**Product**
A winged reconnaissance drone that takes off and lands vertically and cruises on its wing, all electric.

**Who needs it and why**
- Our flight research group studies how groups of aircraft search ground together. One trial puts a dozen or more in the air, from fields without a runway, and some are lost.
- We build them ourselves: 60 a year.

**Flight**
- Two hours on one charge, take-off and landing included.
- Cruise at 70 km/h or more.
- A built-in camera looks straight down.
- Payload of 1.2 kg on top of that camera and its computer.
- Mass 11 kg equipped, without payload; never over 14 kg at take-off.
- Landing at up to 1.5 m/s, on short grass.

**Size and transport**
- Ready to fly, within 2.8 m span, 1.8 m length and 0.7 m height, propellers turning.
- Taken down, no piece over 1.4 m long.
- Rigged with hand tools, with no loose leads to connect.

**Payload modules (existing)**
- They hang under the belly on four M3 screws, 88 mm apart across and 64 mm along.
- They need 12 V and a CAN line, and 100 mm of free height above the ground.

**Safety and service**
- Someone beside the aircraft, or the pilot by radio, can stop all drives even if the flight computer hangs.
- Motors, their controllers, servos and flight computer can be reached with hand tools, without cutting the skin.

**Environment**
- Days of up to 40 °C, full sun, light rain.

**Our workshop**
- Sheet, plastics and light metal work.
- We cannot lay up composites.

The designer's answer:

**What the brief asks in numbers**

Take-off at 14 kg means 137 N of weight. I design for four cases: hover with at least half as much thrust again, a 3.8 g pull-up or gust, a landing at 1.5 m/s (½ × 14 × 1.5² = 16 J), and two hours of cruise.

**Getting up, and staying up**

1. **Separate lift and cruise drives.**
   - A plain multicopter loses at once. Hover draws 55 A at 44.4 V, or 2.4 kW, which empties 1,110 Wh in 27 minutes.
   - Tilting the lift rotors would save the fifth motor. But their propellers have 137 mm of pitch, and at 9,200 rpm they screw forward at only 21 m/s, which leaves hardly any thrust at the 19 m/s asked.
   - So four 16 inch rotors lift, and a 15 × 10 inch pusher drives. At 9,000 rpm its pitch speed is 38 m/s.

2. **A wing of 2.5 m and 0.52 m².** At an assumed greatest lift coefficient of 1.45 it stalls near 17 m/s at 14 kg. I cruise at 22 m/s (79 km/h). The centre part has a constant 270 mm chord; the outer panels taper.

3. **Two packs in series.** They give 44.4 V and 25 Ah. In parallel, the 200 A peaks would become 400 A. Cruise at 450 W for two hours takes 900 Wh, and three minutes of hover 122 Wh.

**Where the rotors and tail go**

4. **Twin booms 816 mm apart.** A single tail boom would cross the pusher's disc. The spacing leaves about 30 mm between the tips of the pusher and the rear rotors; booms 50 mm further in would make the discs overlap. The front discs clear the leading edge by 37 mm.

5. **Balance at 525 mm behind the nose.** The payload screws centre on 524 mm, so a module hardly shifts it. The front rotors then carry 37 N each and the rear ones 32 N.

6. **An inverted V tail.** It ties the boom ends together and needs two moving surfaces. A tailplane with a rudder on each fin has three.

7. **Rotors leaning 5° outward.** In hover each gives 3 N sideways, at least 378 mm from the balance point. That adds 1.1 N m of yaw to the 0.7 N m of propeller torque.

**Drives**

| Axis | Needed | Available |
|---|---|---|
| Front lift rotors | 0.78 N m in hover, 1.2 at 58 N | 0.7 rated, 1.4 peak |
| Pusher | about 0.8 N m at most in cruise: 450 W at 5,200 rpm | 1.2 rated, 2 peak |
| Each control surface | 0.14 N m at 34 m/s | 0.67: 0.5 rated × 16/12 horn ratio |

Full lift is 4 × 58 = 232 N, 1.7 times the weight. Held level, the front pair limits it to 116 × 820 / 442 = 215 N, or 1.57 times; so near the 1.5 I design for, that needs a thrust test. All five propeller motors drive directly on their own ball bearings. A stalled servo pushes 1 N m / 12 mm = 83 N. Even if one of a surface's four pinned hinges took it all, that is well under the 200 N I expect a hinge to hold.

**Structure without lay-up**

8. **Formed ABS skins on poured foam.** Wing skins are 0.93 mm thick. Uncored skins of 2 mm would add about 1.1 kg; the wing's foam weighs 0.26 kg. It supports the skins against buckling and backs their seams.

9. **Bought carbon tubes carry the bending.**
   - At the wing bolts, lift makes 32 N m at 1 g, so 123 N m at 3.8 g. On the 22 × 20 mm main tube alone that is 123,000 / 331 = 372 MPa.
   - The 19.9 × 17 mm joiner sees 45,000 / 362 = 124 MPa.
   - A rear rotor at full thrust bends the 20 × 18 mm tail tube by 58 × 369 = 21,400 N mm, or 79 MPa.

10. **Legs as two sprung bows.** Each is a 7075-T6 strip, 36 × 4 mm, on rubber washers near its bends so that the middle springs too. Ears at the screws make up for the width that their holes take.

**Joints that also connect**

11. **Wings, arms and tail plug in.**
    - The wing joiner engages 150 mm and the rear tube 130 mm, so one finds its bore before the other. A thumb screw locks them.
    - The tail has M24 × 1 ring nuts.
    - Each front arm slides on a spigot with two M4 screws. A dowel stops the left and right arms being swapped, since their motors lean opposite ways.
    - Connectors in every joint mate as it closes.

**Power, cables, cooling**

12. **A stop that bypasses the autopilot.** A button on top of the tail and the control receiver each open a solid-state contactor feeding all five drives. Under the nose, a hand would have to pass between front discs 0.4 m apart; on the tail it comes from behind, and the button is over 0.4 m from every propeller. Separately fed converters keep the electronics alive.

13. **Leads stay inside.** Lift motor and servo looms run in nylon ducts through the wing; those for the rear motors and the tail go on beside or inside the tail tubes. Two silicone hoses join the pitot probe to its sensor.

14. **Air where the heat is.** Lift controllers hang in rotor wash with their fins outside. Air for the pod enters by a louvre under the nose and leaves round the pusher.

**How the pieces are made**

- **ABS skins:** formed in hollow tools, which fix the outside shape, and routed. Wing and tail skins split at the chord plane so that they leave the tool.
- **PA12 pieces:** sintered, because 60 sets with many left and right versions do not repay moulds. Hollow flaps have holes in the nose to let powder out.
- **Frames, floor, trays and most ribs:** laser-cut 3 and 4 mm plywood. Tabs and slots locate frames, floor and rails for bonding; ribs are threaded on the tubes.
- **Aluminium:** plates are laser-cut, legs and aft deck also bent; tail couplings and bolt caps are turned.
- **Bought:** tubes, motors, propellers, controllers, servos, hinges, packs, connectors and electronics, but for the power board, an FR4 board laid out for this aircraft.

**Order of assembly and service**

1. Bond frames and floor, then close the pod halves over them; add the legs.
2. Thread ribs on the spars, lay the looms, bond the skins and pour the foam bay by bay.
3. Build the booms, screw them under the centre wing, and bolt the wing to the pod.
4. Fit arms, outer wings and tail.
5. Slide in the computer, then raise camera, power board and autopilot through the belly as one stack.
6. Fit pusher, radio, packs and hatch; propellers come last.

Service runs the same way back. Servos lie under screwed covers.

**Check against the brief**

- **Two hours:** to be tested. The sum is 1,022 of 1,110 Wh, which leaves only 8%.
- **70 km/h:** to be tested; sized for 79 km/h.
- **Camera straight down:** met, through a pane in the belly cover.
- **11 kg equipped:** missed. The estimate is 13.2 kg with harness, paint and epoxy. Sheet and nylon cost this mass. So 2.2 kg must come out: about half from the pod, wing and boom shells, now some 2.4 kg with their foam, if an outside firm moulds them in laminate, and the rest from packs of 3.7 instead of 4.8 kg (1,110 Wh at 300 Wh/kg), set further forward for balance. Both savings, the packs' 200 A peaks and the price are still to be checked.
- **1.2 kg payload within 14 kg:** missed by about 0.4 kg. Until weight comes out, about 0.8 kg can be added. The first 0.4 kg saved restores the full payload.
- **Size:** met, at 2.50 × 1.55 × 0.57 m with propellers turning, of 2.8 × 1.8 × 0.7 m.
- **Longest piece 1.4 m:** met; pod, centre wing and booms measure 1.27 m.
- **Rigging with hand tools:** met. Wings and tail close with thumb screws and ring nuts, and the arms take a 2.5 mm hex key.
- **No loose leads:** met for wings, arms and tail; missed for the two packs and for payload modules, whose leads are plugged in by hand. I have both fitted and plugged in at base, and they travel in the pod with the key out, so that rigging leaves no lead to connect; a change of packs or module in the field still does. This stays open: I have yet to ask the group whether it will do; if not, packs and bay need blind-mating connectors.
- **Landing at 1.5 m/s:** to be tested. I estimate 370 to 460 MPa in the legs, of a yield of 503.
- **Payload fixing, 12 V and CAN:** met for the screws, with four M3 spacers at 88 × 64 mm, and for the supply, with a free socket. A module replaces the belly cover, so it must leave the camera's view free. That isn't shown: the lens begins 7 mm behind the rear screws. I need the modules' outlines, and must move the camera if one covers it.
- **100 mm under the bay:** met standing, with 122 mm; to be tested in the hardest landing, when the legs spring.
- **Independent stop:** met, by radio and by the button on the tail, which is reached from behind with the rotors turning.
- **Access:** met. Screws free the lift motors from above, their controllers from below, the autopilot through the belly, and the pusher with its controller at the pod's rear. Front controllers have no plug of their own, so changing one means soldering or a spare arm.
- **40 °C, sun and rain:** to be tested, above all the lift controllers in a long hover.
- **60 a year:** to be tested. Nothing needs hardened moulds, but the hours of bonding and foam pouring are not added up yet.

Four more weak spots remain. The front motors hover slightly above their rated torque; their winding temperature at 40 °C must be worked out, and larger motors fitted if it is too high. Boom bending takes an estimated 13 of the 30 mm stability margin at 34 m/s, to be confirmed by loading the tail before that speed is flown. The main spar needs a proof load at 3.8 g. The stop button's loop passes the boom and tail plugs, and a break in it would stop all drives in flight, so it needs a shake test.

I have not yet drawn the lighter shells or the lighter packs in the model below. I release it for no flight until the front motors' heat is settled, the main spar has held its proof load and the button's loop its shake test, and for no series until the weight is out.

design.py (build123d, millimetres) builds the pieces and their assembly, and ends with product, the parts list, where each made piece names the folder of its shop programs. Its other words: bodies: what moves as one, the first standing still; joins: how the copies of a body hold; joints: a tree, each at 0 in the pose drawn; loops: pins that close a linkage; cables: drawn only; order: each copy with the way it comes from, and how far; show: about six seconds of the product at work; carries: the load of its use; yearly: how many are made in a year; spec: the ratings, loads, sizes and flows of such a product; drives: what moves each axis; tools: tool points with their payload; balances: it walks, flies, swims or balances. Part 1 of 5:

FILE: design.py
"""Twin-boom lift-and-cruise VTOL reconnaissance UAV: four lift rotors, a pusher, ailerons and an inverted-V tail.

x points to the port wing tip, y aft from the nose, z up from a datum FOOT_DROP over the ground. Of a pair, copy 1 is the port one.
"""
import math
from bisect import bisect
from functools import cache

from build123d import *


# ---- Stock and joints
POD_WALL, WING_WALL, TAIL_WALL, FAIRING_WALL, BOOM_WALL = 1.4, 0.93, 0.75, 0.98, 1.6
GLUE, BOND = 0.1, 0.19  # bond lines: in seats, and under the thin formed skins or round a tube in a sintered bore
SEAM = 0.085  # each half shell ends this far from its parting plane
SEAM_STRIP = (20, 1)  # backs the seam of the pod, and guides its second half into place
PLY, FLOOR_PLY, FIREWALL_PLY = 3, 4, 4
SLOT_PLAY, SLIDE_PLAY, SPIGOT_PLAY = 0.2, 0.5, 0.25  # across a bonded slot, across a tray's notches, on each side of a sintered spigot
INSERT_LENGTH = {2: 6, 3: 5, 4: 8, 5: 8}
CLEARANCE = {3: 3.4, 4: 4.5, 5: 5.5}
TAPPING_PILOT, BLIND_NUT, GROMMET_HOLE, WASHER = 1.7, 4.3, 9, {3: 0.5, 4: 0.8, 5: 1}
WIRE = {8: 6.5, 12: 4.5, 14: 3.5, 18: 2.3, 22: 1.2}  # AWG, and the diameter over the insulation

# ---- Pod. Rows: y, half width, keel, chine, crown, lean above and below the chine, fullness above and below
POD = (
    (0, 3, 177, 180, 183, 0, 0, 0.55, 0.55),
    (20, 21, 161, 178, 200, 0.35, 0.25, 0.5, 0.5),
    (60, 43, 143, 183, 227, 0.4, 0.2, 0.5, 0.55),
    (130, 68, 127, 203, 263, 0.4, 0.1, 0.55, 0.63),
    (220, 88, 119, 228, 292, 0.35, 0.05, 0.58, 0.72),
    (330, 98, 116, 245, 305, 0.3, 0.03, 0.6, 0.78),
    (470, 98, 117, 249, 302, 0.25, 0.03, 0.6, 0.78),
    (620, 90, 127, 245, 286, 0.2, 0.03, 0.6, 0.76),
    (720, 76, 141, 240, 271, 0.15, 0.03, 0.6, 0.72),
    (830, 54, 172, 234, 261, 0.05, 0.03, 0.6, 0.62),
    (940, 30, 200, 229, 258, 0, 0, 0.6, 0.6),
)
POD_END, COWL_END, COWL_SCREW = 901, 930, (28.5, 223)  # the cowl's seam and screws
HATCH_FRONT, HATCH_REAR, HATCH_GAP = 93, 380, 0.5
HATCH_EDGE = ((20, HATCH_FRONT), (44, 113), (76, 220), (76, HATCH_REAR + 12))  # plan: front corner, side corner, a point of the side, rear corner
HATCH_SILL = 215  # the opening is cut down to here
HATCH_SCREW_Y, GASKET_REAR, GASKET_WIDE, GASKET_THICK, COAMING_WIDE = 372, 367, 5, 2.4, 6
GASKET_DEPTH, FLANGE_DEPTH = 2.9, 4.3  # seat of the gasket and back of the bonded flanges, under the pod's outside
FINGER_NOTCH = (22, 18, 7.5)  # reaches under the rear edge of the hatch
SADDLE_FRONT, SADDLE_REAR, SEAT_DROP = 381, 665, 1.3
ROOT_FILLET = ((40, 11), (70, 8), (90, 4.6), (105, 2.3), (118, 1.1))  # x, height over the wing
NOSE_FRAME, MAIN_FRAME, REAR_FRAME, AFT_FRAME, FIREWALL = 135, 458, 610, 723, 897  # front faces
FRAME_TOP, FRAME_RIM, BEARER_DEPTH = 247, 11, 18
FLOOR_Z, SHELF_Z, DECK_Z = 149, 185, 226  # undersides
TAB, SMALL_TAB, FLOOR_TABS, RAIL_TABS = 30, 14, 40, (65, 54)
STACK_ENDS, RAIL_SCREWS = (471, 603), ((63, 478), (49, 595))  # the equipment stack drops out through the belly
COMPUTER_TRAY_HALF, SLIDE_TAB, TRAY_EAR = 33, (24, 7), (37, 601)  # the computer slides out on its tray
DECK_WIDE, DECK_THICK, DECK_RADIUS = 30, 2, 2
BAY, BAY_Y = (152, 134), 537  # the belly cover in plan
BAY_SCREWS, BAY_SCREW_Y = (88, 64), 524
CAMERA_Y, CAMERA_WINDOW, PANE, PANE_Z, DRAIN = 578, 36, (42, 2), 128, (12, 476)
AERIAL = AERIAL_Y, AERIAL_SEAT, AERIAL_WELL = 778, 163, 10
FITTING_PLATE, FITTING_SCREW, FITTING_THICK, FITTING_GRIP = (21, 4), 5.5, 4, 3  # the aerial sits in a plate that unscrews from outside; plate and screws reach so far past the well
AERIAL_FLAT = 2.5  # on the M6 bulkhead socket, from its axis
INLET, INLET_Y, INLET_TOP, LOUVRES = (30, 26), 100, 143, 4  # cooling air comes in under the nose

# ---- Legs: y and height of the bow's top
FRONT_LEGS, REAR_LEGS = (346, 119), (700, 139)
LEG_THICK, LEG_WIDE, FOOT_WIDE, LEG_ANGLE, LEG_RADIUS = 4, 36, 22, 62, 20
LEG_BEND, LEG_SCREWS, CUSHION = 58, (92, 35), (11, 3)  # a bow rocks on rubber washers near its bends, so that its middle springs too
LEG_EAR = 11  # the screws pass through ears, and leave the strip its full section
FOOT_DROP = 6  # the feet stand in grass; this gives 122 of belly clearance
PAD, PAD_WALL = (112, 46), 1.8

# ---- Wing, in its own frame: y from the leading edge, z from the chord plane
WING_Y, WING_Z, INCIDENCE = 387, 262, 2
HALF_SPAN, JOINT_X, JOINT_GAP, ROOT_CHORD = 1250, 440, 0.3, 270
SWEEP, TIP_START, TIP_ROUND, TIP_RAKE = 0.214, 960, 97, 20
FOIL_X = (0, 0, 0.1, 0.3, 0.6, 1)  # Bezier poles of a surface, in chords
WING_FOIL = {1: (0.037, 0.086, 0.126, 0.087), -1: (0.04, 0.055, 0.051, 0.025)}  # 13% thick, 2.5% camber
TAIL_FOIL = (0.033, 0.059, 0.076, 0.046)  # 11% thick, symmetric
EDGE_HALF = 0.5  # half the trailing edge's thickness
MAIN_SPAR, REAR_SPAR = (104, 6.3), (160, 3.8)
MAIN_TUBE, JOINER_TUBE, REAR_TUBE, SPAR_TUBE = (22, 20), (19.9, 17), (14, 12), (11.9, 9)  # carbon tubes, outside and bore; the two that slide in are bought ground
ENGAGED, TUBE_NOSE = (150, 130), 8  # the joiner finds its bore first, then the rear tube
LOOM_WAY = (134, 5.5)  # the leads run between the spars
LOOM_X, LOOM_WIDE, LOOM_LONG = 68, 36, 28.6  # the looms' way down into the pod
DUCT_WIDE, DUCT_WALL, DUCT_ROOF, DUCT_RISE = 33, 0.8, (-0.5, 16.5), (356, 386)  # inside of the centre wing's ducts, which rise over the booms' sockets
LEAD_TUBE, CUP_LONG = (9, 7.4), 20  # duct of an outer panel, and spout of a tail's servo frame
FILL_HOLE, VENT_HOLE, POUR_AHEAD, POUR_INSET = (6, 5), (2, 3), (38, 18), 7  # for the foam: in a skin and in a web; fill hole and vent ahead of the trailing edge, and from a bay's ends
CENTRE_RIBS, OUTER_RIBS, RIB_END, NYLON_RIB = (150, 280), (540, 637, 870, 1001), 242, 5
BOLT_X, BOLT_Y, BOLT_SEAT, BOLT_LENGTH = 42, (82, 215), (38.5, 20), (60, 35)  # the rear pair
CAP_D, CAP_HIGH, CAP_BORE, CAP_FLOOR = 28, 9, 10, 4
LOCK_Y, LOCK_SEAT, TONGUE_Z, TONGUE = 77, 21.5, 8, (12, 3)
PLUG = (20, 10, 12)  # six-pole module connector, each half
PLUG_SLEEVE = (1, 8)  # wall and length of the rubber in which the plug of an arm floats
BOOM_PLUG, BOOM_PLUG_X, BOOM_SOCKET_HIGH, COLLAR_WALL = (28, 9, 10), 11, 12, 1.2  # between wing and boom, inboard of the rib; it mates at the chord plane as the boom is screwed on
AILERON_HINGE, AILERON_HINGES = (228, 2.8), (660, 800, 892, 980)  # the axis lies in the middle of the flap's nose; x of its four hinges
HINGE_D, HINGE_PIN, HINGE_BLADE, HINGE_SHANKS, HINGE_BLOCK = 4.5, 1.2, 1.5, (24, 14), 8.5  # the shanks reach so far ahead of the axis and behind it
SURFACE_CHORD, SURFACE_GAP, SURFACE_WALL, WEB_AHEAD = 42, 1.5, 0.9, 11
COVE = 4.2  # the skins end this far ahead of the hinge
AILERON_SERVO_X = 760
PITOT_X, PITOT_Y, PITOT_Z = 738, 126, -19
SENSOR, SENSOR_Y, SENSOR_Z, SENSOR_BAY = (22, 20, 9), 131, -3, 113  # the airspeed sensor stands on the pitot's mount, in a bay ahead of the servo that begins here
PITOT_HATCH, PITOT_SCREWS, NIPPLE, HOSE, HOSE_X, HOSE_BEND = (44, 28), 17.5, (1.8, 4), 3, 1.7, 6

# ---- Servo, in its own frame: the output axis is x, the arm hangs toward -z
SERVO = (35, 30, 10)
SERVO_FACE, SERVO_END, SERVO_LUG, SERVO_LUG_X = -3, 7.5, 6, -21
LINK_LENGTH, LINK_RADIUS, HORN_RADIUS, LINK_X, HORN_THICK, SOCKET_LONG = 43, 12, 16, 4.5, 3, 14
LINK_SLOPE = math.degrees(math.asin((HORN_RADIUS - LINK_RADIUS) / LINK_LENGTH))
COVER_X, COVER_LAP, COVER_SCREWS, COVER_THICK = (-46, 19), (5.5, 2), (-42.3, 15.3), 1
BLISTER_DEEP, FRAME_WALL, LEDGE_DEPTH = 19, 1.6, 2.4
AILERON_TRAVEL, RUDDERVATOR_TRAVEL = 20, 25

# ---- Booms; rows as for the pod
BOOM_X, TUBE_Z = 408, 237
ARM = (
    (77, 2, 220, 222, 224, 0, 0, 0.55, 0.55),
    (88, 14, 215, 221, 232, 0.3, 0.3, 0.55, 0.55),
    (112, 26, 211, 220, 243, 0.3, 0.5, 0.65, 0.6),
    (147, 31, 208, 220, 245, 0.25, 0.5, 0.75, 0.6),
    (200, 27, 204, 221, 247, 0.2, 0.3, 0.75, 0.72),
    (270, 20, 199, 224, 249, 0, 0, 0.78, 0.78),
    (330, 20, 199, 224, 249, 0, 0, 0.78, 0.78),
)
BOOM = (
    (303, 20, 199, 224, 249, 0, 0, 0.78, 0.78),
    (362, 20, 199, 224, 249, 0, 0, 0.78, 0.78),
    (400, 20, 201, 230, 261, 0, 0, 0.78, 0.78),
    (490, 20, 211, 236, 262, 0, 0, 0.8, 0.78),
    (580, 20, 218, 237, 260, 0, 0, 0.8, 0.74),
    (670, 19, 220, 237, 254, 0, 0, 0.7, 0.7),
)
FAIRING = (
    (630, 19.4, 219.6, 237, 256, 0, 0, 0.72, 0.71),
    (670, 19, 220, 237, 254, 0, 0, 0.7, 0.7),
    (860, 18, 222, 237, 254, 0, 0, 0.62, 0.62),
    (967, 27, 222, 238, 259, 0, 0, 0.72, 0.6),
    (1050, 16, 223, 237, 251, 0, 0, 0.58, 0.58),
    (1128, 12.5, 224.5, 237, 249.5, 0, 0, 0.55, 0.55),
)
ARM_JOINT, SPIGOT_START, ARM_BOLT_Y, ARM_PLUG_X = 312, 278, 299, 10
CODING_X, CODING_RISE, DOWEL = -10, 6, (3, 16)  # the dowel stands high in the port boom and low in the starboard one, so that the arms cannot be swapped
ARM_KEEL, TRAY_SPLIT, TRAY_END, TRAY_SCREWS = 201, 207, 241, (101, 235)
LATCH_PAD_Z, ARM_BOLT_SEAT, ARM_INSERTS = 252.5, 198.5, (247, 201)
BOOM_END, FAIRING_LAP, FAIRING_END, BUSH_ENDS = 646, 11, 1118, (1096, 1108)
BOOM_SCREWS = ((0, 40, 5, 9.7), (13.8, 190, 4, 21), (-13.8, 190, 4, 21))  # in the wing's frame: x, y, thread, grip; the rear two pass beside the tail tube
TAIL_TUBE, TUBE_START, TUBE_END = (20, 18), 450, 1247
TUBE_SEATS, BULKHEAD, FEED_WAY = ((TUBE_START - 2, 484), (564, 598)), 2.4, (222.8, 12.5, 4.8)  # the tube runs on through the boom to its front screw
MOUNT_Z, MOUNT_LONG = 249, 80
FRONT_ESC, REAR_ESC, ESC_HOLES = (200, 210), (822, 219), 18  # y and height of the base; each hangs in its rotor's wash with its fins outside
ESC_GAP, AIR_WAY = 2.5, (47, 42)  # the wash also enters a front arm under the motor, and leaves all round the controller
HOOD_END, HOOD_HALF, HOOD_Z, HOOD_WALL, KEEL_NOTCH_Z = 90, 14, 212.5, 1.1, 227.5
PIGTAIL, HOOD_SCREW = 16, (8.6, 70)  # a rear controller has a plug on each end, under a cover with two screws

# ---- Rotors: y and height of the motor's base, then each propeller's angle at rest and its sense
FRONT_ROTOR, REAR_ROTOR = (147, 243), (967, 257)
ROTORS = {"front port rotor": (1, FRONT_ROTOR, 66, -1), "front starboard rotor": (-1, FRONT_ROTOR, 118, 1),
          "rear port rotor": (1, REAR_ROTOR, 143, 1), "rear starboard rotor": (-1, REAR_ROTOR, 110, -1)}
ROTOR_CANT = 5  # outward; with these senses its side force adds to the torque that yaws the aircraft
MOTOR_D, MOTOR_CIRCLE, MOTOR_HUB, LEAD_AT = 58, 25, 25, (19, -8)
PLATE, PLATE_HOLES = (30, 76, 2), (18, 66)
PROP_D, PROP_PITCH, PROP_HUB, PROP_SCREWS, CLAMP = 406, 137, 7, 12, (20, 2)
PUSHER_Z, PUSHER_D, PUSHER_PITCH, PUSHER_HUB, PUSHER_SEAT = 230, 381, 254, 12, 67
PUSHER_MOTOR_D, CROSS_THICK, CROSS_INNER, CROSS_OUTER = 49, 3, 30, 55  # bolt circles
CROSS_ANGLES = (26, 154, 225, 315)  # of the outer screws; the upper two stand low, where the firewall is wide

# ---- Tail, in the starboard panel's frame: x up the panel, y from the leading edge, z outward
TAIL_Y, TAIL_CHORD, TAIL_SLOPE, TOP_HALF, TOP_RADIUS = 1312, 170, 45, 98, 25
TAIL_RISE = (BOOM_X - TOP_HALF) * math.tan(math.radians(TAIL_SLOPE))
PANEL = math.hypot(BOOM_X - TOP_HALF, TAIL_RISE)
SKIN_START, SKIN_END, TAIL_LAP = 24, 418, 9
TAIL_SPAR, TAIL_SPAR_ENDS, TAIL_RIBS, TAIL_SERVO_X = (44, 0), (11, 425), (215, 315), 118
RUDDERVATOR_HINGE, RUDDERVATOR_HINGES, WEB_TENON = (128, 0), (51, 164, 277, 390), (7, 6)
TAIL_LEAD = (66, 0)  # the servo's lead comes up from the foot
FOOT_D, FOOT_FRONT, FOOT_REAR = 28, -20, 184
FOOT_BLEND = ((8, 3.4), (13, 1.5), (18, 0.5), (23, 0.1))  # x, height over the panel
TOP_WALL = 1
# Coupling, z aft from the tube's end
THREAD_D, THREAD_PITCH, COUPLING_BORE, SPIGOT_LONG = 24, 1, 13, 40
COLLAR_D, COLLAR_END, RELIEF_D, THREAD_START, FACE_Z = 26, 5, 22.4, 7.5, 21
PILOT_D, PILOT_DEEP, FLANGE_D, FLANGE_END, SHANK_D, SHANK_END = 16, 10, 22, 24, 18, 80
NUT_D, NUT_START, NUT_END = 31, 7.2, 34
FLUTES, FLUTE_RADIUS, FLUTE_DEEP, FLUTE_START = 8, 5, 1.3, 13

# ---- Equipment: width, length, height
VOLTS, LIFT_AMPS, PUSHER_AMPS = 44.4, 38, 48  # peak currents
BATTERY, STRAP_Y, BATTERY_PAD = (65, 205, 90), (268, 380), (130, 20, 3)
BATTERY_REAR = 435  # balances 525 behind the nose, some 30 ahead of the neutral point, and over the payload bay
STOP, STOP_PEGS, STOP_PEG_D, STOP_BOSS, BUFFER = (100, 24, 20), 35, 8, 14.5, (120, 25)  # the packs stand between a stop and a buffer
BOARD, BOARD_RADIUS, BOARD_Y, BOARD_HOLES, SPACER = (108, 80, 2), 3, 511, (98, 70), 10
BOARD_Z = FLOOR_Z + FLOOR_PLY + SPACER
TRAY_POST = 35
TRAY_Z = BOARD_Z + BOARD[2] + TRAY_POST
AUTOPILOT_Y, AUTOPILOT_HOLES, DAMPER = 545, (34, 80), 8
CAMERA_HOLES, COMPUTER_HOLES = (40, 40), (46, 72)
RECEIVER_Y, RADIO_Y, ISOLATOR_Y, CONTACTOR_Y, COMPUTER_Y, PUSHER_ESC_Y = 76, 116, 154, 185, 668, 843
GNSS_AT, GNSS_Z, GNSS_SCREWS, GNSS_COVER, GNSS_COVER_SCREWS = (-45, 52), -6, 15, (62, 38), 27  # in the top of the tail, over 500 from any motor current
SWITCH_AT, SWITCH_SEAT, SWITCH_WELL, SWITCH_PLATE, SWITCH_SCREWS = (45, 80), 14, 17, (21, 38), 14  # the stop button's pod on the tail's top, over 400 from every propeller
RADIO_LUGS, ISOLATOR_LUGS, LUG, PACK_SOCKETS, PUSHER_LEAD = 31, 38, 3, 23, (19.5, 231)
# Sockets on the distribution board, from its middle
POWER_SOCKETS = {"front port": (44, -17), "rear port": (44, 9), "front starboard": (-44, -17), "rear starboard": (-44, 9), "pusher": (-33, 33)}
SIGNAL_SOCKETS = {"port aileron": (43, -4), "port tail": (43, 22), "starboard aileron": (-43, -4), "starboard tail": (-43, 22)}
PAYLOAD_SOCKETS = {"camera": (-6, 35.5), "computer": (16, 35.5), "spare": (32, 35.5)}
SOCKETS = {**POWER_SOCKETS, **SIGNAL_SOCKETS, **PAYLOAD_SOCKETS, "autopilot": (-8, -31), "supply": (-29, -31)}
BATTERY_PADS, BATTERY_HOLE = ((24, -17), (24, -31.5)), 5
POWER_PLUG, SIGNAL_PLUG, PAYLOAD_PLUG, AUTOPILOT_PLUG, SUPPLY_PLUG = (8, 16, 24), (14, 4.5, 12), (12.4, 5.8, 10), (18, 6, 12), (11.8, 8.5, 16.5)

DATUM = Pos(0, 0, FOOT_DROP)
WING = Pos(0, WING_Y, WING_Z) * Rot(-INCIDENCE, 0, 0)
STARBOARD_PANEL = Pos(-BOOM_X, TAIL_Y, TUBE_Z) * Rot(0, -TAIL_SLOPE, 0)
PORT_PANEL = Pos(BOOM_X, TAIL_Y, TUBE_Z) * Rot(0, TAIL_SLOPE, 0)
ON_FLOOR = (Align.CENTER, Align.CENTER, Align.MIN)
HANGING = (Align.CENTER, Align.CENTER, Align.MAX)


# ======== Shapes that several pieces are cut from
def block(x0, x1, y0, y1, z0, z1):
    return Solid.make_box(x1 - x0, y1 - y0, z1 - z0, Plane((x0, y0, z0)))


def grid(pitch, y=0):
    return [(sx * pitch[0] / 2, y + sy * pitch[1] / 2) for sy in (-1, 1) for sx in (-1, 1)]


def pairs(*spots):
    return [(s * x, y) for x, y in spots for s in (1, -1)]


def ring(d, first=45):
    return [(d / 2 * math.cos(math.radians(a)), d / 2 * math.sin(math.radians(a))) for a in range(first, 360, 90)]


def across(y):
    """The plane square to the aircraft at y; its sketch has x to port and z up, and it faces forward."""
    return Plane.XZ.offset(-y)


def blend(rows, y):
    """The row at y, on curves that never overshoot the given rows and run round at the nose."""
    at = [math.sqrt(r[0] - rows[0][0]) for r in rows]
    s = math.sqrt(min(max(y, rows[0][0]), rows[-1][0]) - rows[0][0])
    k = min(bisect(at, s), len(rows) - 1) - 1
    h = at[k + 1] - at[k]
    t, out = (s - at[k]) / h, []
    for column in list(zip(*rows))[1:]:
        rates = [(b - a) / (v - u) for a, b, u, v in zip(column, column[1:], at, at[1:])]
        slopes = [rates[0], *(2 * p * q / (p + q) if p * q > 0 else 0 for p, q in zip(rates, rates[1:])), rates[-1]]
        out.append((1 + 2 * t) * (1 - t) ** 2 * column[k] + t * (1 - t) ** 2 * h * slopes[k] + t * t * (3 - 2 * t) * column[k + 1] + t * t * (t - 1) * h * slopes[k + 1])
    return out


def hull_poles(rows, y, inset=0):
    """Bezier poles (x, z) from keel to chine and from chine to crown, inset under the outside."""
    half, keel, chine, crown, lean_up, lean_down, full_up, full_down = blend(rows, y)
    if inset:
        near = [(blend(rows, y + inset * math.sin(a)), inset * math.cos(a)) for a in map(math.radians, range(-84, 85, 6))]
        half = min(r[0] - d * math.hypot(1, max(lean_up, lean_down)) for r, d in near)
        keel, crown = max(r[1] + d for r, d in near), min(r[3] - d for r, d in near)
    down, up = (chine - keel) * full_down, (crown - chine) * full_up
    return ([(0, keel), (half * full_down, keel), (half - lean_down * down, chine - down), (half, chine)],
            [(half, chine), (half - lean_up * up, chine + up), ((half - lean_up * up) * full_up, crown), (0, crown)])


def hull_section(rows, y, inset=0):
    with BuildSketch() as section:
        with BuildLine():
            for poles in hull_poles(rows, y, inset):
                Bezier(*poles)
                Bezier(*[(-x, z) for x, z in poles])
        make_face()
    return section.sketch


@cache
def hull(rows, inset=0):
    """A pod or boom body; with inset, the room inside it. Stations crowd toward a round nose."""
    round_nose = rows[0][1] < 5
    count, power = (24, 1.8) if rows is POD else (14, 1.6) if round_nose else (16, 1)
    first, last = rows[0][0] + (1.25 * inset if round_nose else 0), rows[-1][0]
    stations = [rows[0][0] + (last - rows[0][0]) * (k / count) ** power for k in range(count + 1)]
    stations = [first, *(y for y in stations if y > first + 1)]
    with BuildPart() as body:
        loft([across(y) * hull_section(rows, y, inset) for y in stations])
    return body.part


def bezier(poles, t):
    """Point and direction at t."""
    while len(poles) > 2:
        poles = [a + (b - a) * t for a, b in zip(poles, poles[1:])]
    return poles[0] + (poles[1] - poles[0]) * t, (poles[1] - poles[0]).normalized()


def wing_foil(x, side):
    """Poles (y, height) of the wing's upper (1) or lower (-1) surface at x."""
    tip = max(x - TIP_START, 0) / (HALF_SPAN - TIP_START)
    front = SWEEP * max(x - JOINT_X, 0) + TIP_ROUND * tip ** 2.3
    chord = ROOT_CHORD + TIP_RAKE * tip ** 4 - front
    heights = (0, *(h * (chord + 16 * tip ** 4) for h in WING_FOIL[side]), EDGE_HALF)
    return [Vector(front + u * chord, h) for u, h in zip(FOIL_X, heights)]


def tail_foil(x, side):
    return [Vector(u * TAIL_CHORD, h) for u, h in zip(FOIL_X, (0, *(h * TAIL_CHORD for h in TAIL_FOIL), EDGE_HALF))]


def surface_z(foil, x, y, side):
    poles, low, high = foil(x, side), 0, 1
    for _ in range(30):
        t = (low + high) / 2
        low, high = (t, high) if bezier(poles, t)[0].X < y else (low, t)
    return side * bezier(poles, low)[0].Y


def foil_points(foil, x, side, inset):
    """One surface of an aerofoil from nose to tail, inset under the outside."""
    poles, points, steps = foil(x, side), [], 14
    sweep = math.hypot(1, foil(x + 0.5, side)[0].X - foil(x - 0.5, side)[0].X)
    for k in range(steps + 1):
        point, way = bezier(poles, (k / steps) ** 1.3)
        point += Vector(way.Y * sweep, -way.X) * inset
        points.append(Vector(point.X, side * point.Y))
    return points


def half_section(foil, x, side, inset=0):
    """One surface of an aerofoil, with a skirt that runs on past the chord plane."""
    points, skirt = foil_points(foil, x, side, inset), -side * (3 + max(inset, 0))
    with BuildSketch() as section:
        with BuildLine():
            add(Edge.make_spline(points, parameters=list(range(len(points)))))
            Polyline(points[-1], (points[-1].X + 0.2, skirt), (points[0].X - 0.2, skirt), points[0])
        make_face()
    return section.sketch


@cache
def foil_section(foil, x, inset=0, start=-20, end=300):
    """A whole aerofoil between two chord stations."""
    halves = []
    for side in (1, -1):
        with BuildSketch() as half:
            add(half_section(foil, x, side, inset))
            with Locations(((start + end) / 2, side * 30)):
                Rectangle(end - start, 60, mode=Mode.INTERSECT)
        halves.append(half.sketch)
    with BuildSketch() as section:
        add(halves)
    return section.sketch


@cache
def straight_half(foil, side, x0, x1, inset=0):
    """One side of a panel of constant chord."""
    with BuildPart() as body:
        extrude(Plane.YZ.offset(x0) * half_section(foil, 0, side, inset), x1 - x0, dir=(1, 0, 0))
    return body.part


def outer_stations(count=20):
    return [HALF_SPAN - (HALF_SPAN - JOINT_X) * (k / count) ** 1.4 for k in range(count, 0, -1)]


@cache
def tapered_half(side, inset=0):
    """One side of the port outer panel, from the joint to the tip."""
    with BuildPart() as body:
        loft([Plane.YZ.offset(x) * half_section(wing_foil, x, side, inset) for x in (*outer_stations(), HALF_SPAN - inset)])
    return body.part


@cache
def foil_body(foil, x0, x1, inset=0, start=-20, end=300):
    """A straight or evenly tapered length of aerofoil."""
    with BuildPart() as body:
        if foil is tail_foil or x1 <= JOINT_X:
            extrude(Plane.YZ.offset(x0) * foil_section(foil, 0, inset, start, end), x1 - x0, dir=(1, 0, 0))
        else:
            loft([Plane.YZ.offset(x) * foil_section(foil, x, inset, start, end) for x in (x0, x1)], ruled=True)
    return body.part


def slot(x, y, width, height, radius):
    with BuildSketch() as outline:
        with Locations((x, y)):
            RectangleRounded(width, height, radius)
    return outline.sketch


def discs(spots, d):
    with BuildSketch() as outline:
        with Locations(*spots):
            Circle(d / 2)
    return outline.sketch


def plate(outline, thick):
    with BuildPart() as part:
        extrude(outline, thick, dir=(0, 0, 1))
    return part.part


def turned(profile):
    """A body of revolution about z from (radius, z) corners."""
    with BuildPart() as part:
        with BuildSketch(Plane.XZ):
            Polygon(*profile, align=None)
        revolve(axis=Axis.Z)
    return part.part


def mirrored(part):
    return part.mirror(Plane.YZ)


# ======== Pod
def hatch_outline(grow=0, rear=HATCH_REAR):
    """The hatch in plan; the opening runs on further aft."""
    front, corner, side, last = HATCH_EDGE
    with BuildSketch() as outline:
        with BuildLine():
            Polyline((0, HATCH_FRONT), front, corner)
            ThreePointArc(corner, side, last)
            Polyline(last, (last[0] - 4, last[1] + 20), (0, last[1] + 20))
            mirror(about=Plane.YZ)
        make_face()
        fillet(outline.vertices().filter_by(lambda v: v.Y < 120 and abs(v.X) > 1), 16)
        if grow:
            offset(amount=grow)
        with Locations((0, rear)):
            Rectangle(300, 400, align=(Align.CENTER, Align.MAX), mode=Mode.INTERSECT)
    return outline.sketch


def hatch_prism(grow=0, rear=HATCH_REAR):
    return Pos(0, 0, HATCH_SILL) * plate(hatch_outline(grow, rear), 110)


def chord_z(y):
    return WING_Z - (y - WING_Y) * math.tan(math.radians(INCIDENCE))


def wing_seat():
    """Side view (y, z) of the notch in which the wing lies."""
    with BuildSketch() as seat:
        Polygon((SADDLE_FRONT, chord_z(SADDLE_FRONT)), (SADDLE_REAR, chord_z(SADDLE_REAR) - SEAT_DROP), (SADDLE_REAR, 330), (SADDLE_FRONT, 330), align=None)
        add(Pos(WING_Y, WING_Z) * Rot(0, 0, -INCIDENCE) * half_section(wing_foil, 0, -1, -0.5))
    return seat.sketch


def bay_outline(grow=0):
    return slot(0, BAY_Y, BAY[0] + 2 * grow, BAY[1] + 2 * grow, 8 + grow)


def inlet_outline(grow=0):
    return slot(0, INLET_Y, INLET[0] + 2 * grow, INLET[1] + 2 * grow, 4.5 + grow)


def fitting_outline(fitting, grow=0):
    y, _, well = fitting
    return slot(0, y, well + FITTING_PLATE[0] + 2 * grow, well + FITTING_PLATE[1] + 2 * grow, 6 + grow)


def belly_openings():
    """Outline in plan, and the height to which it is cut."""
    return [*((slot(0, y, PAD[0] + 1, PAD[1] + 1, 4.5), z + rise) for (y, z), rise in ((FRONT_LEGS, 23), (REAR_LEGS, 28))),
            (bay_outline(HATCH_GAP), 170), (fitting_outline(AERIAL, 0.3), AERIAL_SEAT + FITTING_THICK + 2), (inlet_outline(), INLET_TOP)]


def seam_strip(y0, y1, z0=100, z1=200):
    with BuildPart() as strip:
        add(block(-SEAM_STRIP[0] / 2, SEAM_STRIP[0] / 2, y0 + 0.3, y1 - 0.3, z0, z1))
        add(hull(POD, POD_WALL + GLUE), mode=Mode.INTERSECT)
        add(hull(POD, POD_WALL + GLUE + SEAM_STRIP[1]), mode=Mode.SUBTRACT)
    return strip.part


def make_crown_strip():
    return seam_strip(AFT_FRAME + PLY, FIREWALL, 240, 300)


@cache
def make_pod_port():
    with BuildPart() as shell:
        add(hull(POD))
        add(block(SEAM, 120, -1, POD_END, 100, 320), mode=Mode.INTERSECT)
        add(hull(POD, POD_WALL), mode=Mode.SUBTRACT)
        add(hatch_prism(HATCH_GAP, HATCH_REAR + 10), mode=Mode.SUBTRACT)
        extrude(Plane.YZ * wing_seat(), 120, both=True, mode=Mode.SUBTRACT)
        for outline, top in belly_openings():
            extrude(outline, top, dir=(0, 0, 1), mode=Mode.SUBTRACT)
    return shell.part


def make_pod_starboard():
    return mirrored(make_pod_port())


def make_hatch():
    """One screw holds it at the rear; in front a tongue hooks under the coaming."""
    with BuildPart() as hook:
        add(block(-14, 14, 90, HATCH_FRONT + 10, HATCH_SILL, 300))
        add(hull(POD, FLANGE_DEPTH + 0.25), mode=Mode.SUBTRACT)
    with BuildPart() as tongue:
        add(block(-12, 12, HATCH_FRONT + 2, HATCH_FRONT + 26, HATCH_SILL, 300))
        add(hull(POD, 0.7), mode=Mode.INTERSECT)
        add(hull(POD, FLANGE_DEPTH + 2.6), mode=Mode.SUBTRACT)
        add(hook.part, mode=Mode.SUBTRACT)
    with BuildPart() as hatch:
        add(hull(POD))
        add(hatch_prism(-HATCH_GAP), mode=Mode.INTERSECT)
        add(hull(POD, POD_WALL), mode=Mode.SUBTRACT)
        add(tongue.part)
        extrude(discs([(0, HATCH_SCREW_Y)], CLEARANCE[3]), 320, mode=Mode.SUBTRACT)
    return hatch.part


@cache
def make_port_coaming():
    """Bonded under the rim of the opening; the hatch's gasket lands on its inner step."""
    with BuildPart() as step:
        add(hatch_prism(HATCH_GAP + 0.5, HATCH_REAR + 10))
        add(hull(POD, GASKET_DEPTH), mode=Mode.SUBTRACT)
    with BuildPart() as coaming:
        add(hull(POD, POD_WALL + GLUE))
        add(hatch_prism(5), mode=Mode.INTERSECT)
        add(block(0.3, 120, 0, HATCH_REAR, HATCH_SILL, 320), mode=Mode.INTERSECT)
        add(hatch_prism(-COAMING_WIDE, HATCH_REAR + 10), mode=Mode.SUBTRACT)
        add(hull(POD, FLANGE_DEPTH), mode=Mode.SUBTRACT)
        add(step.part, mode=Mode.SUBTRACT)
    return coaming.part


def make_starboard_coaming():
    return mirrored(make_port_coaming())


def make_gasket():
    """A closed ring of foam tape under the hatch, ahead of its screw. It is drawn at its free thickness; screw and tongue squeeze it by a third."""
    with BuildPart() as gasket:
        add(hull(POD, POD_WALL))
        add(hatch_prism(GASKET_WIDE - COAMING_WIDE, GASKET_REAR), mode=Mode.INTERSECT)
        add(hatch_prism(-COAMING_WIDE, GASKET_REAR - GASKET_WIDE), mode=Mode.SUBTRACT)
        add(hull(POD, POD_WALL + GASKET_THICK), mode=Mode.SUBTRACT)
    return gasket.part


def make_belly_cover():
    """Closes the payload bay; four bosses are screwed to spacers under the payload plate. A payload module hangs on these spacers in its place."""
    spots, top, lens = grid(BAY_SCREWS, BAY_SCREW_Y), FLOOR_Z - SPACER, [(0, CAMERA_Y)]
    with BuildPart() as room:
        add(hull(POD, POD_WALL))
        extrude(discs(spots, 10), top, mode=Mode.SUBTRACT)
        extrude(discs(lens, PANE[0] + 3), PANE_Z + 1.5, mode=Mode.SUBTRACT)
    with BuildPart() as cover:
        add(hull(POD))
        extrude(bay_outline(), FLOOR_Z + 30, mode=Mode.INTERSECT)
        add(room.part, mode=Mode.SUBTRACT)
        extrude(discs(spots, 6.5), top - FLOOR_PLY, mode=Mode.SUBTRACT)
        extrude(discs(spots, CLEARANCE[3]), FLOOR_Z, mode=Mode.SUBTRACT)
        extrude(discs(lens, CAMERA_WINDOW), FLOOR_Z, mode=Mode.SUBTRACT)
        extrude(Pos(0, 0, PANE_Z) * discs(lens, PANE[0] + 2 * SPIGOT_PLAY), PANE[1], mode=Mode.SUBTRACT)
        extrude(discs(pairs(DRAIN), 2.5), FLOOR_Z, mode=Mode.SUBTRACT)
    return cover.part


def make_cowl():
    """The pod's end round the pusher motor, screwed to the firewall by two ears; the cooling air leaves through it."""
    z = COWL_SCREW[1]
    with BuildPart() as room:
        add(hull(POD, POD_WALL))
        add(block(-50, 50, POD_END - 1, POD_END + LUG, z - 5, z + 5), mode=Mode.SUBTRACT)
    with BuildPart() as cowl:
        add(hull(POD))
        add(block(-50, 50, POD_END + 0.3, COWL_END, 180, 280), mode=Mode.INTERSECT)
        add(room.part, mode=Mode.SUBTRACT)
        extrude(across(POD_END) * discs(pairs(COWL_SCREW), 9), -1)
        extrude(across(POD_END) * discs([(0, PUSHER_Z)], PUSHER_MOTOR_D + 1.4), -LUG - 1, mode=Mode.SUBTRACT)
        extrude(across(POD_END) * discs(pairs(COWL_SCREW), CLEARANCE[3]), -LUG, mode=Mode.SUBTRACT)
        extrude(across(POD_END + LUG) * discs(pairs(COWL_SCREW), 6.2), POD_END - COWL_END, mode=Mode.SUBTRACT)
    return cowl.part


def hatch_seat():
    return blend(POD, HATCH_SCREW_Y)[3]


def make_saddle():
    """The pod's back over the wing, with the root fillets, the bolt posts and the ledge for the hatch."""
    wide, long, deep = FINGER_NOTCH
    notch_floor = Pos(0, HATCH_REAR - 3 + long / 2, hatch_seat() - deep)
    with BuildPart() as root:
        loft([Plane.YZ.offset(x) * half_section(wing_foil, 0, 1, -high) for x, high in ROOT_FILLET])
    with BuildPart() as root_room:
        loft([Plane.YZ.offset(x - 1) * half_section(wing_foil, 0, 1, 1.8 - high) for x, high in ROOT_FILLET[:-1]])
        add(block(0, 130, 10, 250, -10, 50), mode=Mode.INTERSECT)
    with BuildPart() as inner:
        with Locations(*(WING * Pos(s * BOLT_X, y, 0) for s in (1, -1) for y in BOLT_Y)):
            Cylinder(7, 50, align=ON_FLOOR)
        with Locations(*(WING * Pos(s * BOLT_X, BOLT_Y[0], BOLT_SEAT[0] - CAP_FLOOR - 2.5) for s in (1, -1))):
            Cylinder(CAP_D / 2 + 1.6, 20, align=ON_FLOOR)
        extrude(notch_floor * Pos(0, 0, -2) * slot(0, 0, wide + 4, long + 4, 8), 12)
        add(hull(POD, 0.7), mode=Mode.INTERSECT)
        add(block(-30, 30, HATCH_SCREW_Y, SADDLE_FRONT + 1, 280, 320) - hull(POD, FLANGE_DEPTH - 1), mode=Mode.SUBTRACT)
    with BuildPart() as rebate:
        add(block(-80, 80, GASKET_REAR - 10, GASKET_REAR + 0.5, 260, 320))
        add(hull(POD, GASKET_DEPTH), mode=Mode.SUBTRACT)
    with BuildPart() as ledge:
        add(block(-80, 80, GASKET_REAR - GASKET_WIDE - 1, SADDLE_FRONT + 5, 265, 320))
        add(hatch_prism(-COAMING_WIDE - 0.6, HATCH_REAR + 10), mode=Mode.INTERSECT)
        add(hull(POD, FLANGE_DEPTH), mode=Mode.SUBTRACT)
        add(block(-5, 5, HATCH_SCREW_Y - 5.5, SADDLE_FRONT + 5, hatch_seat() - 10.5, 320))
        add(hull(POD, POD_WALL + 0.04), mode=Mode.INTERSECT)
        add(rebate.part, mode=Mode.SUBTRACT)
        add(block(-62, 62, SADDLE_FRONT + 1, SADDLE_FRONT + 5, 270, 320) & hull(POD, 0.7) - hull(POD, GASKET_DEPTH))
    with BuildPart() as saddle:
        add(hull(POD))
        add(block(-130, 130, SADDLE_FRONT - 20, SADDLE_REAR + 10, 251, 320), mode=Mode.INTERSECT)
        add([WING * root.part, WING * mirrored(root.part)])
        add(block(-130, 130, SADDLE_FRONT + 0.4, SADDLE_REAR - 0.4, 240, 320), mode=Mode.INTERSECT)
        add(WING * block(-130, 130, -20, 300, -40, 0.4), mode=Mode.SUBTRACT)
        add(hull(POD, POD_WALL), mode=Mode.SUBTRACT)
        add([WING * root_room.part, WING * mirrored(root_room.part)], mode=Mode.SUBTRACT)
        add([inner.part, ledge.part])
        add(WING * straight_half(wing_foil, 1, -130, 130, -GLUE), mode=Mode.SUBTRACT)
        for y, seat, sunk, bore in zip(BOLT_Y, BOLT_SEAT, (CAP_FLOOR, WASHER[5]), (CAP_D + 0.6, 10.6)):
            with Locations(*(WING * Pos(s * BOLT_X, y, seat - sunk) for s in (1, -1))):
                Cylinder(bore / 2, 20, align=ON_FLOOR, mode=Mode.SUBTRACT)
                Cylinder(CLEARANCE[5] / 2, 30, align=HANGING, mode=Mode.SUBTRACT)
        with Locations((0, HATCH_SCREW_Y, hatch_seat())):
            Cylinder(2, 9, align=HANGING, mode=Mode.SUBTRACT)
        extrude(notch_floor * slot(0, 0, wide, long, 6), 12, mode=Mode.SUBTRACT)
    return saddle.part


def cap_profile():
    return [(CLEARANCE[5] / 2, 0), (CAP_D / 2, 0), (CAP_D / 2, CAP_HIGH - 1.5), (CAP_D / 2 - 1.5, CAP_HIGH), (CAP_BORE / 2, CAP_HIGH), (CAP_BORE / 2, CAP_FLOOR), (CLEARANCE[5] / 2, CAP_FLOOR)]


def make_bolt_cap():
    return turned(cap_profile())


def frame_outline(y, top, bands=(), slots=(), cuts=()):
    """A plywood frame that fits the pod at y. bands: windows (from z, to z, width of the post between them); slots: (x, z, tab width, ply)."""
    with BuildSketch() as frame:
        add(across(y).to_local_coords(hull(POD, POD_WALL + GLUE).intersect(across(y)).faces()[0]))
        with Locations((0, top)):
            Rectangle(300, 300, align=(Align.CENTER, Align.MAX), mode=Mode.INTERSECT)
        for low, high, post in bands:
            with BuildSketch(mode=Mode.SUBTRACT) as window:
                add(hull_section(POD, y, FRAME_RIM))
                with Locations((0, (low + high) / 2)):
                    Rectangle(300, high - low, mode=Mode.INTERSECT)
                    if post:
                        Rectangle(post, 200, mode=Mode.SUBTRACT)
                fillet(window.vertices().filter_by(lambda v: min(abs(v.Y - low), abs(v.Y - high)) < 0.01), 3)
        for x, z, wide, thick in slots:
            with Locations((x, z + thick / 2)):
                Rectangle(wide + SLOT_PLAY, thick + SLOT_PLAY, mode=Mode.SUBTRACT)
        for outline in cuts:
            add(outline, mode=Mode.SUBTRACT)
    return frame.sketch


def rail_slots(x):
    return [(s * x, FLOOR_Z + FLOOR_PLY, SMALL_TAB, FLOOR_PLY) for s in (1, -1)]


def make_nose_frame():
    """Closed, so that the cooling air goes up over the radio."""
    return plate(frame_outline(NOSE_FRAME, SHELF_Z + 8, slots=[(0, FLOOR_Z, TAB, FLOOR_PLY), (0, SHELF_Z, 2 * TAB, PLY)]), PLY)


def make_main_frame():
    slots = [*rail_slots(RAIL_TABS[0]), *((s * FLOOR_TABS, FLOOR_Z, SMALL_TAB, FLOOR_PLY) for s in (1, -1))]
    return plate(frame_outline(MAIN_FRAME + PLY, FRAME_TOP, [(165, 197, 24), (206, 230, 24)], slots), PLY)


def make_rear_frame():
    """The computer passes through its middle window, on a tray that runs in two notches."""
    more = SLIDE_PLAY - SLOT_PLAY
    slots = [*rail_slots(RAIL_TABS[1]), (0, TRAY_Z, 2 * COMPUTER_TRAY_HALF + more, PLY + more)]
    return plate(frame_outline(REAR_FRAME + PLY, FRAME_TOP, [(165, 188, 12), (210, 233, 80)], slots, [slot(0, TRAY_Z + 14, 58, 35, 2)]), PLY)


def make_aft_frame():
    return plate(frame_outline(AFT_FRAME + PLY, 300, [(168, 192, 0)], [(0, TRAY_Z, SLIDE_TAB[0], PLY)], [discs(pairs((45, 219)), 24), slot(0, 236, 54, 38, 8)]), PLY)


def cross_screws():
    return [(CROSS_OUTER / 2 * math.cos(a), CROSS_OUTER / 2 * math.sin(a)) for a in map(math.radians, CROSS_ANGLES)]


def make_firewall():
    """The pusher's controller passes through its window and the leads through a side lobe; the low slot lets the cooling air out."""
    x, z = PUSHER_LEAD
    cuts = [slot(0, PUSHER_Z, DECK_WIDE + 2, 31, 4), slot(0, z, 2 * x + 9, 9, 4.4), slot(0, PUSHER_Z - 29, 26, 12, 5.9), Pos(0, PUSHER_Z) * discs(cross_screws(), BLIND_NUT), discs(pairs(COWL_SCREW), BLIND_NUT)]
    return plate(frame_outline(FIREWALL + FIREWALL_PLY, 300, cuts=cuts), FIREWALL_PLY)


def deck_outline(edge, tabs=(), screws=(), windows=()):
    """A plywood deck in plan. edge: (half width, y) from front to rear; tabs: (x, y of its front, width); windows: (x, y, width, length)."""
    with BuildSketch() as deck:
        Polygon(*edge, *[(-x, y) for x, y in reversed(edge)], align=None)
        for x, y, wide in tabs:
            with Locations((x, y + PLY / 2)):
                Rectangle(wide, PLY)
        for x, y, wide, long in windows:
            add(discs([(x, y)], wide) if wide == long else slot(x, y, wide, long, min(6, 0.4 * long)), mode=Mode.SUBTRACT)
        if screws:
            add(discs(screws, CLEARANCE[3]), mode=Mode.SUBTRACT)
    return deck.sketch


def in_line(y, half=ESC_HOLES):
    return [(0, y - half), (0, y + half)]


ISOLATOR_HOLES, RADIO_HOLES = pairs((ISOLATOR_LUGS, ISOLATOR_Y), (ISOLATOR_LUGS, CONTACTOR_Y)), pairs((RADIO_LUGS, RADIO_Y))
POST_SPOTS, LEAD_SPOTS = grid(BOARD_HOLES, BOARD_Y), [(x, BOARD_Y + y) for x, y in BATTERY_PADS]
STOP_FACE = BATTERY_REAR - BATTERY[1]
STOP_SCREW, STOP_PEG_SPOTS = (0, STOP_FACE - 10), pairs((STOP_PEGS, STOP_FACE - 14))


def make_battery_floor():
    edge = [(40, NOSE_FRAME + PLY), (BATTERY[0], 218), (BATTERY[0], MAIN_FRAME)]
    tabs = [(0, NOSE_FRAME, TAB), *((s * FLOOR_TABS, MAIN_FRAME, SMALL_TAB) for s in (1, -1))]
    peg = STOP_PEG_D + 2 * SPIGOT_PLAY
    windows = [*((s * 30, y, 42, long) for s in (1, -1) for y, long in ((300, 34), (FRONT_LEGS[0], 32), (412, 34))), (0, (ISOLATOR_Y + CONTACTOR_Y) / 2 + 2, 40, 44),
               *((x, y, BLIND_NUT, BLIND_NUT) for x, y in (*ISOLATOR_HOLES, STOP_SCREW)), *((x, y, peg, peg) for x, y in STOP_PEG_SPOTS)]
    return plate(deck_outline(edge, tabs, windows=windows), FLOOR_PLY)


def make_battery_stop():
    """Two pegs in the floor take the packs' push; a thumb screw holds it down, and it comes out before them. It stands on z = 0."""
    wide, long, high = STOP
    front = STOP_FACE - long
    with BuildPart() as stop:
        with BuildSketch(Plane.YZ):
            Polygon((front, 0), (STOP_FACE, 0), (STOP_FACE, high), (STOP_FACE - 3, high), (front, 3), align=None)
        extrude(amount=wide / 2, both=True)
        for x in (-0.375, -0.125, 0.125, 0.375):
            extrude(Pos(0, 0, 2.5) * slot(x * (wide - 2), front + long / 2 - 5, wide / 4 - 2.5, long + 5, 2), high, mode=Mode.SUBTRACT)
        extrude(discs([STOP_SCREW], 9), STOP_BOSS)
        extrude(Pos(0, 0, STOP_BOSS) * discs([STOP_SCREW], 13), high, mode=Mode.SUBTRACT)
        extrude(discs([STOP_SCREW], CLEARANCE[3]), high, mode=Mode.SUBTRACT)
        extrude(discs(STOP_PEG_SPOTS, STOP_PEG_D), -FLOOR_PLY - 1.5)
        chamfer(stop.edges().group_by(Axis.Z)[0], 1)
    return stop.part


def make_bay_rail():
    """Ties the main frame to the rear one beside the belly opening; the payload plate is screwed up against two of them."""
    front, inner = MAIN_FRAME + PLY, BOARD[0] / 2 + 1.5
    with BuildSketch() as rail:
        Polygon((inner, front), (75, front), (73, 530), (66, REAR_FRAME), (42, REAR_FRAME), (42, 578), (inner, 554), align=None)
        with Locations((RAIL_TABS[0], MAIN_FRAME + PLY / 2), (RAIL_TABS[1], REAR_FRAME + PLY / 2)):
            Rectangle(SMALL_TAB, PLY)
        add(discs(RAIL_SCREWS, BLIND_NUT), mode=Mode.SUBTRACT)
    return plate(rail.sketch, FLOOR_PLY)


def make_payload_plate():
    edge = [(69, STACK_ENDS[0]), (69, 490), (56, 585), (56, STACK_ENDS[1])]
    screws = POST_SPOTS + grid(CAMERA_HOLES, CAMERA_Y) + grid(BAY_SCREWS, BAY_SCREW_Y) + pairs(*RAIL_SCREWS)
    return plate(deck_outline(edge, screws=screws, windows=[(0, CAMERA_Y, 32, 32), (0, BOARD_Y, 70, 60)]), FLOOR_PLY)


def make_avionics_tray():
    """On four posts over the power board. Its grommets relieve the soldered battery leads."""
    arm, spine = BOARD_HOLES[0] / 2 + 4.5, 25
    edge = [(arm, STACK_ENDS[0]), (arm, 481), (36, 485), (34, 500), (spine, 506), (spine, 560), (46, 541), (arm, 541), (arm, 550), (spine, 573), (spine, STACK_ENDS[1])]
    x, y = SOCKETS["autopilot"]
    windows = [(0, AUTOPILOT_Y, 26, 60), (x, BOARD_Y + y + 1, 22, 10), *((*spot, GROMMET_HOLE, GROMMET_HOLE) for spot in LEAD_SPOTS)]
    return plate(deck_outline(edge, screws=POST_SPOTS + grid(AUTOPILOT_HOLES, AUTOPILOT_Y), windows=windows), PLY)

def make_radio_shelf():
    edge = [(RADIO_LUGS - 3, RECEIVER_Y - 9), (RADIO_LUGS + 8, RADIO_Y - 18), (RADIO_LUGS + 12, NOSE_FRAME)]
    windows = [(0, RADIO_Y - 24, 52, 12), *((x, y, BLIND_NUT, BLIND_NUT) for x, y in RADIO_HOLES)]
    return plate(deck_outline(edge, [(0, NOSE_FRAME, 2 * TAB)], windows=windows), PLY)


def make_computer_tray():
    """Its tab enters the aft frame, and its ears are screwed up against two posts; it slides forward into the payload bay once the stack is out."""
    (x, y), half, long, front = TRAY_EAR, SLIDE_TAB[0] / 2, SLIDE_TAB[1], STACK_ENDS[1] + SLIDE_PLAY
    edge = [(x - 10, front), (x - 5, y - 4.5), (x + 5, y - 4.5), (x + 5, REAR_FRAME - SLIDE_PLAY), (COMPUTER_TRAY_HALF, REAR_FRAME - SLIDE_PLAY), (COMPUTER_TRAY_HALF, AFT_FRAME),
            (half, AFT_FRAME), (half, AFT_FRAME + PLY), (half - 3, AFT_FRAME + long)]
    return plate(deck_outline(edge, screws=grid(COMPUTER_HOLES, COMPUTER_Y) + pairs(TRAY_EAR), windows=[(0, COMPUTER_Y, 30, 56)]), PLY)


DECK_BEND = FIREWALL + FIREWALL_PLY - DECK_THICK - DECK_RADIUS
DECK_SCREWS = [(x, PUSHER_Z - DECK_Z + z) for x, z in ring(CROSS_INNER) if z < 0]  # the pusher's two lower screws


def deck_flat():
    """The level part of the aft deck, up to its bend."""
    front = PUSHER_ESC_Y - ESC_HOLES - 6
    with BuildSketch() as flat:
        with Locations((0, front)):
            Rectangle(DECK_WIDE, DECK_BEND - front, align=(Align.CENTER, Align.MIN))
        fillet(flat.vertices().group_by(Axis.Y)[0], 6)
        add(discs(in_line(PUSHER_ESC_Y), CLEARANCE[3]), mode=Mode.SUBTRACT)
        add(discs([(0, PUSHER_ESC_Y)], 18), mode=Mode.SUBTRACT)
    return flat.sketch


def deck_flange():
    """Its flange laid flat, from the end of the bend."""
    with BuildSketch() as flange:
        Rectangle(DECK_WIDE, 4.4 - DECK_RADIUS - DECK_SCREWS[0][1], align=(Align.CENTER, Align.MIN))
        fillet(flange.vertices().group_by(Axis.Y)[-1], 4)
    return flange.sketch


def make_aft_deck():
    """Carries the pusher's controller in the cooling air, and comes out through the firewall with the motor. Its underside is z = 0."""
    pivot = Axis((0, DECK_BEND, -DECK_RADIUS), (-1, 0, 0))
    with BuildPart() as deck:
        extrude(deck_flat(), DECK_THICK, dir=(0, 0, 1))
        revolve(deck.faces().sort_by(Axis.Y)[-1], pivot, 90)
        add((Pos(0, DECK_BEND, 0) * plate(deck_flange(), DECK_THICK)).rotate(pivot, 90))
        extrude(Plane.XZ.offset(-DECK_BEND) * discs(DECK_SCREWS, CLEARANCE[4]), -2 * (DECK_RADIUS + DECK_THICK), mode=Mode.SUBTRACT)
    return deck.part


def insert_z(y):
    """Mouth of a threaded insert at the wing's underside."""
    return surface_z(wing_foil, 0, y, -1)


def wing_bearer(y0, y1, bolt_y):
    """A beam across the pod that fits the wing's underside and holds two M5 inserts."""
    seat = (WING * Pos(0, bolt_y, insert_z(bolt_y))).position.Z
    with BuildPart() as bearer:
        add(block(-110, 110, y0, y1, round(seat) - BEARER_DEPTH, seat + 8))
        for x in (-78, 0, 78):
            add(block(x - (33 if x == 0 else 27), x + (33 if x == 0 else 27), y0 + 2, y1 - 2, 200, round(seat) - 4), mode=Mode.SUBTRACT)
        add(block(-110, 110, y0, y1, 200, 300) & hull(POD, POD_WALL + GLUE), mode=Mode.INTERSECT)
        add(WING * straight_half(wing_foil, -1, -130, 130), mode=Mode.SUBTRACT)
        add(WING * block(-130, 130, 0, 300, 0, 20), mode=Mode.SUBTRACT)
        with Locations(*(WING * Pos(s * BOLT_X, bolt_y, 0) for s in (1, -1))):
            Cylinder(3, 40, align=HANGING, mode=Mode.SUBTRACT)
    return bearer.part


def make_front_bearer():
    return wing_bearer(MAIN_FRAME + PLY, MAIN_FRAME + PLY + 15, BOLT_Y[0])


def make_rear_bearer():
    """Two posts hang from it for the computer tray."""
    seat = Pos(0, 0, TRAY_Z + PLY)
    with BuildPart() as bearer:
        add(wing_bearer(REAR_FRAME - 16, REAR_FRAME, BOLT_Y[1]))
        extrude(seat * discs(pairs(TRAY_EAR), 8.5), 32)
        extrude(seat * discs(pairs(TRAY_EAR), 4), 7, mode=Mode.SUBTRACT)
    return bearer.part


def leg_mount(y, leg_z, top, between):
    """A hardpoint bonded inside the belly, with the seam's strip between two frames; its flat pad stands through the shell and holds four M4 inserts."""
    spots, z = grid(LEG_SCREWS, y), leg_z + CUSHION[1]
    with BuildPart() as pocket:
        extrude(Pos(0, 0, z + PAD_WALL) * slot(0, y, PAD[0] - 2 * PAD_WALL, PAD[1] - 2 * PAD_WALL, 2), 40)
        add(block(-PAD[0] / 2, PAD[0] / 2, y - PAD_WALL / 2, y + PAD_WALL / 2, z, top), mode=Mode.SUBTRACT)
        for x, v in spots:
            extrude(slot(x + math.copysign(2.5, x), v, 15, 10, 4), z + 11.5, mode=Mode.SUBTRACT)
    with BuildPart() as flange:
        add(block(-PAD[0] / 2 - 5, PAD[0] / 2 + 5, y - PAD[1] / 2 - 5, min(y + PAD[1] / 2 + 5, between[1]), 110, top))
        add(hull(POD, FLANGE_DEPTH), mode=Mode.SUBTRACT)
        add(block(-SEAM_STRIP[0] / 2, SEAM_STRIP[0] / 2, between[0] + 0.3, between[1] - 0.3, 110, top) - hull(POD, POD_WALL + GLUE + SEAM_STRIP[1]))
    with BuildPart() as mount:
        add(flange.part)
        add(hull(POD, POD_WALL + GLUE), mode=Mode.INTERSECT)
        extrude(Pos(0, 0, z) * slot(0, y, *PAD, 4), top - z)
        extrude(Pos(0, 0, z - 12) * slot(0, y, *PAD, 4), 12, mode=Mode.SUBTRACT)
        add(pocket.part, mode=Mode.SUBTRACT)
        extrude(Pos(0, 0, z) * discs(spots, 5), 10, mode=Mode.SUBTRACT)
    return mount.part


def make_front_leg_mount():
    return leg_mount(*FRONT_LEGS, FLOOR_Z, (NOSE_FRAME + PLY, MAIN_FRAME))


def make_rear_leg_mount():
    return leg_mount(*REAR_LEGS, 171, (REAR_FRAME + PLY, AFT_FRAME))


def leg_slope(height):
    """Length of the straight part that brings the foot to the ground."""
    a = math.radians(LEG_ANGLE)
    return (height + FOOT_DROP - LEG_THICK - LEG_RADIUS * (1 - math.cos(a))) / math.sin(a)


def leg_blade(height):
    """The straight part laid flat, from the end of the bend."""
    long = leg_slope(height)
    with BuildSketch() as blade:
        Polygon((0, -LEG_WIDE / 2), (long, -FOOT_WIDE / 2), (long, FOOT_WIDE / 2), (0, LEG_WIDE / 2), align=None)
        fillet(blade.vertices().group_by(Axis.X)[-1], 6)
    return blade.sketch


def bow_middle():
    with BuildSketch() as middle:
        Rectangle(2 * LEG_BEND, LEG_WIDE)
        add(discs(grid(LEG_SCREWS), LEG_EAR))
        fillet(middle.vertices().filter_by(lambda v: abs(v.X) < LEG_BEND - 1 and abs(abs(v.Y) - LEG_WIDE / 2) < 0.01), 5)
    return middle.sketch


def leg_bow(height):
    """A pair of legs in one strip, the middle's underside at z = 0. A landing at 1.5 m/s and 14 kg bends it to between 370 and 460 MPa, of 503."""
    pivot = Axis((LEG_BEND, 0, -LEG_RADIUS), (0, 1, 0))
    with BuildPart() as bow:
        extrude(bow_middle(), LEG_THICK, dir=(0, 0, 1))
        revolve(bow.faces().sort_by(Axis.X)[-1], pivot, LEG_ANGLE)
        add((Pos(LEG_BEND, 0, 0) * plate(leg_blade(height), LEG_THICK)).rotate(pivot, LEG_ANGLE))
        mirror(about=Plane.YZ)
        extrude(discs(grid(LEG_SCREWS), CLEARANCE[4]), LEG_THICK, mode=Mode.SUBTRACT)
    return bow.part


def make_front_legs():
    return leg_bow(FRONT_LEGS[1])


def make_rear_legs():
    return leg_bow(REAR_LEGS[1])


def fitting_screws(fitting):
    y, _, well = fitting
    return pairs((well / 2 + FITTING_SCREW, y))


def belly_plate(fitting, bore):
    """Lies flush in the belly and gives a fitting a flat seat; with two screws out, it comes down with the fitting and its nut."""
    y, seat, well = fitting
    top = seat + FITTING_THICK
    with BuildPart() as part:
        add(hull(POD))
        extrude(fitting_outline(fitting), top, mode=Mode.INTERSECT)
        extrude(discs([(0, y)], well), seat, mode=Mode.SUBTRACT)
        extrude(Pos(0, y) * bore, top, mode=Mode.SUBTRACT)
        extrude(discs(fitting_screws(fitting), 6.2), top - FITTING_GRIP, mode=Mode.SUBTRACT)
        extrude(discs(fitting_screws(fitting), CLEARANCE[3]), top, mode=Mode.SUBTRACT)
    return part.part


def make_switch_plate():
    """Closes the pod on the tail's top; with two screws out, it comes off with the stop button and its nut. It stands on z = 0."""
    with BuildSketch() as outline:
        RectangleRounded(*SWITCH_PLATE, 6)
        add(discs([(0, 0)], 12.4), mode=Mode.SUBTRACT)
        add(discs(in_line(0, SWITCH_SCREWS), CLEARANCE[3]), mode=Mode.SUBTRACT)
    return plate(outline.sketch, FITTING_GRIP)


def make_aerial_plate():
    """The flat in its hole keeps the socket from turning with the aerial."""
    with BuildSketch() as bore:
        Circle(3.15)
        with Locations((0, AERIAL_FLAT + GLUE)):
            Rectangle(10, 5, align=(Align.CENTER, Align.MIN), mode=Mode.SUBTRACT)
    return belly_plate(AERIAL, bore.sketch)


def belly_base(fitting, between):
    """Bonded round a hole in the belly, with the seam's strip between two stations; holds two M3 inserts for a fitting's plate."""
    y, seat, well = fitting
    top = seat + FITTING_THICK
    with BuildPart() as base:
        add(block(-SEAM_STRIP[0] / 2, SEAM_STRIP[0] / 2, between[0] + 0.3, between[1] - 0.3, 110, 230))
        add(hull(POD, POD_WALL + GLUE + SEAM_STRIP[1]), mode=Mode.SUBTRACT)
        add([plate(fitting_outline(fitting, 3), top + 2), plate(discs(fitting_screws(fitting), 7.5), top + 6)])
        add(hull(POD, POD_WALL + GLUE), mode=Mode.INTERSECT)
        extrude(fitting_outline(fitting, 0.3), top, mode=Mode.SUBTRACT)
        extrude(discs([(0, y)], well + 2.5), top + 6, mode=Mode.SUBTRACT)
        extrude(discs(fitting_screws(fitting), 4), top + 6, mode=Mode.SUBTRACT)
    return base.part
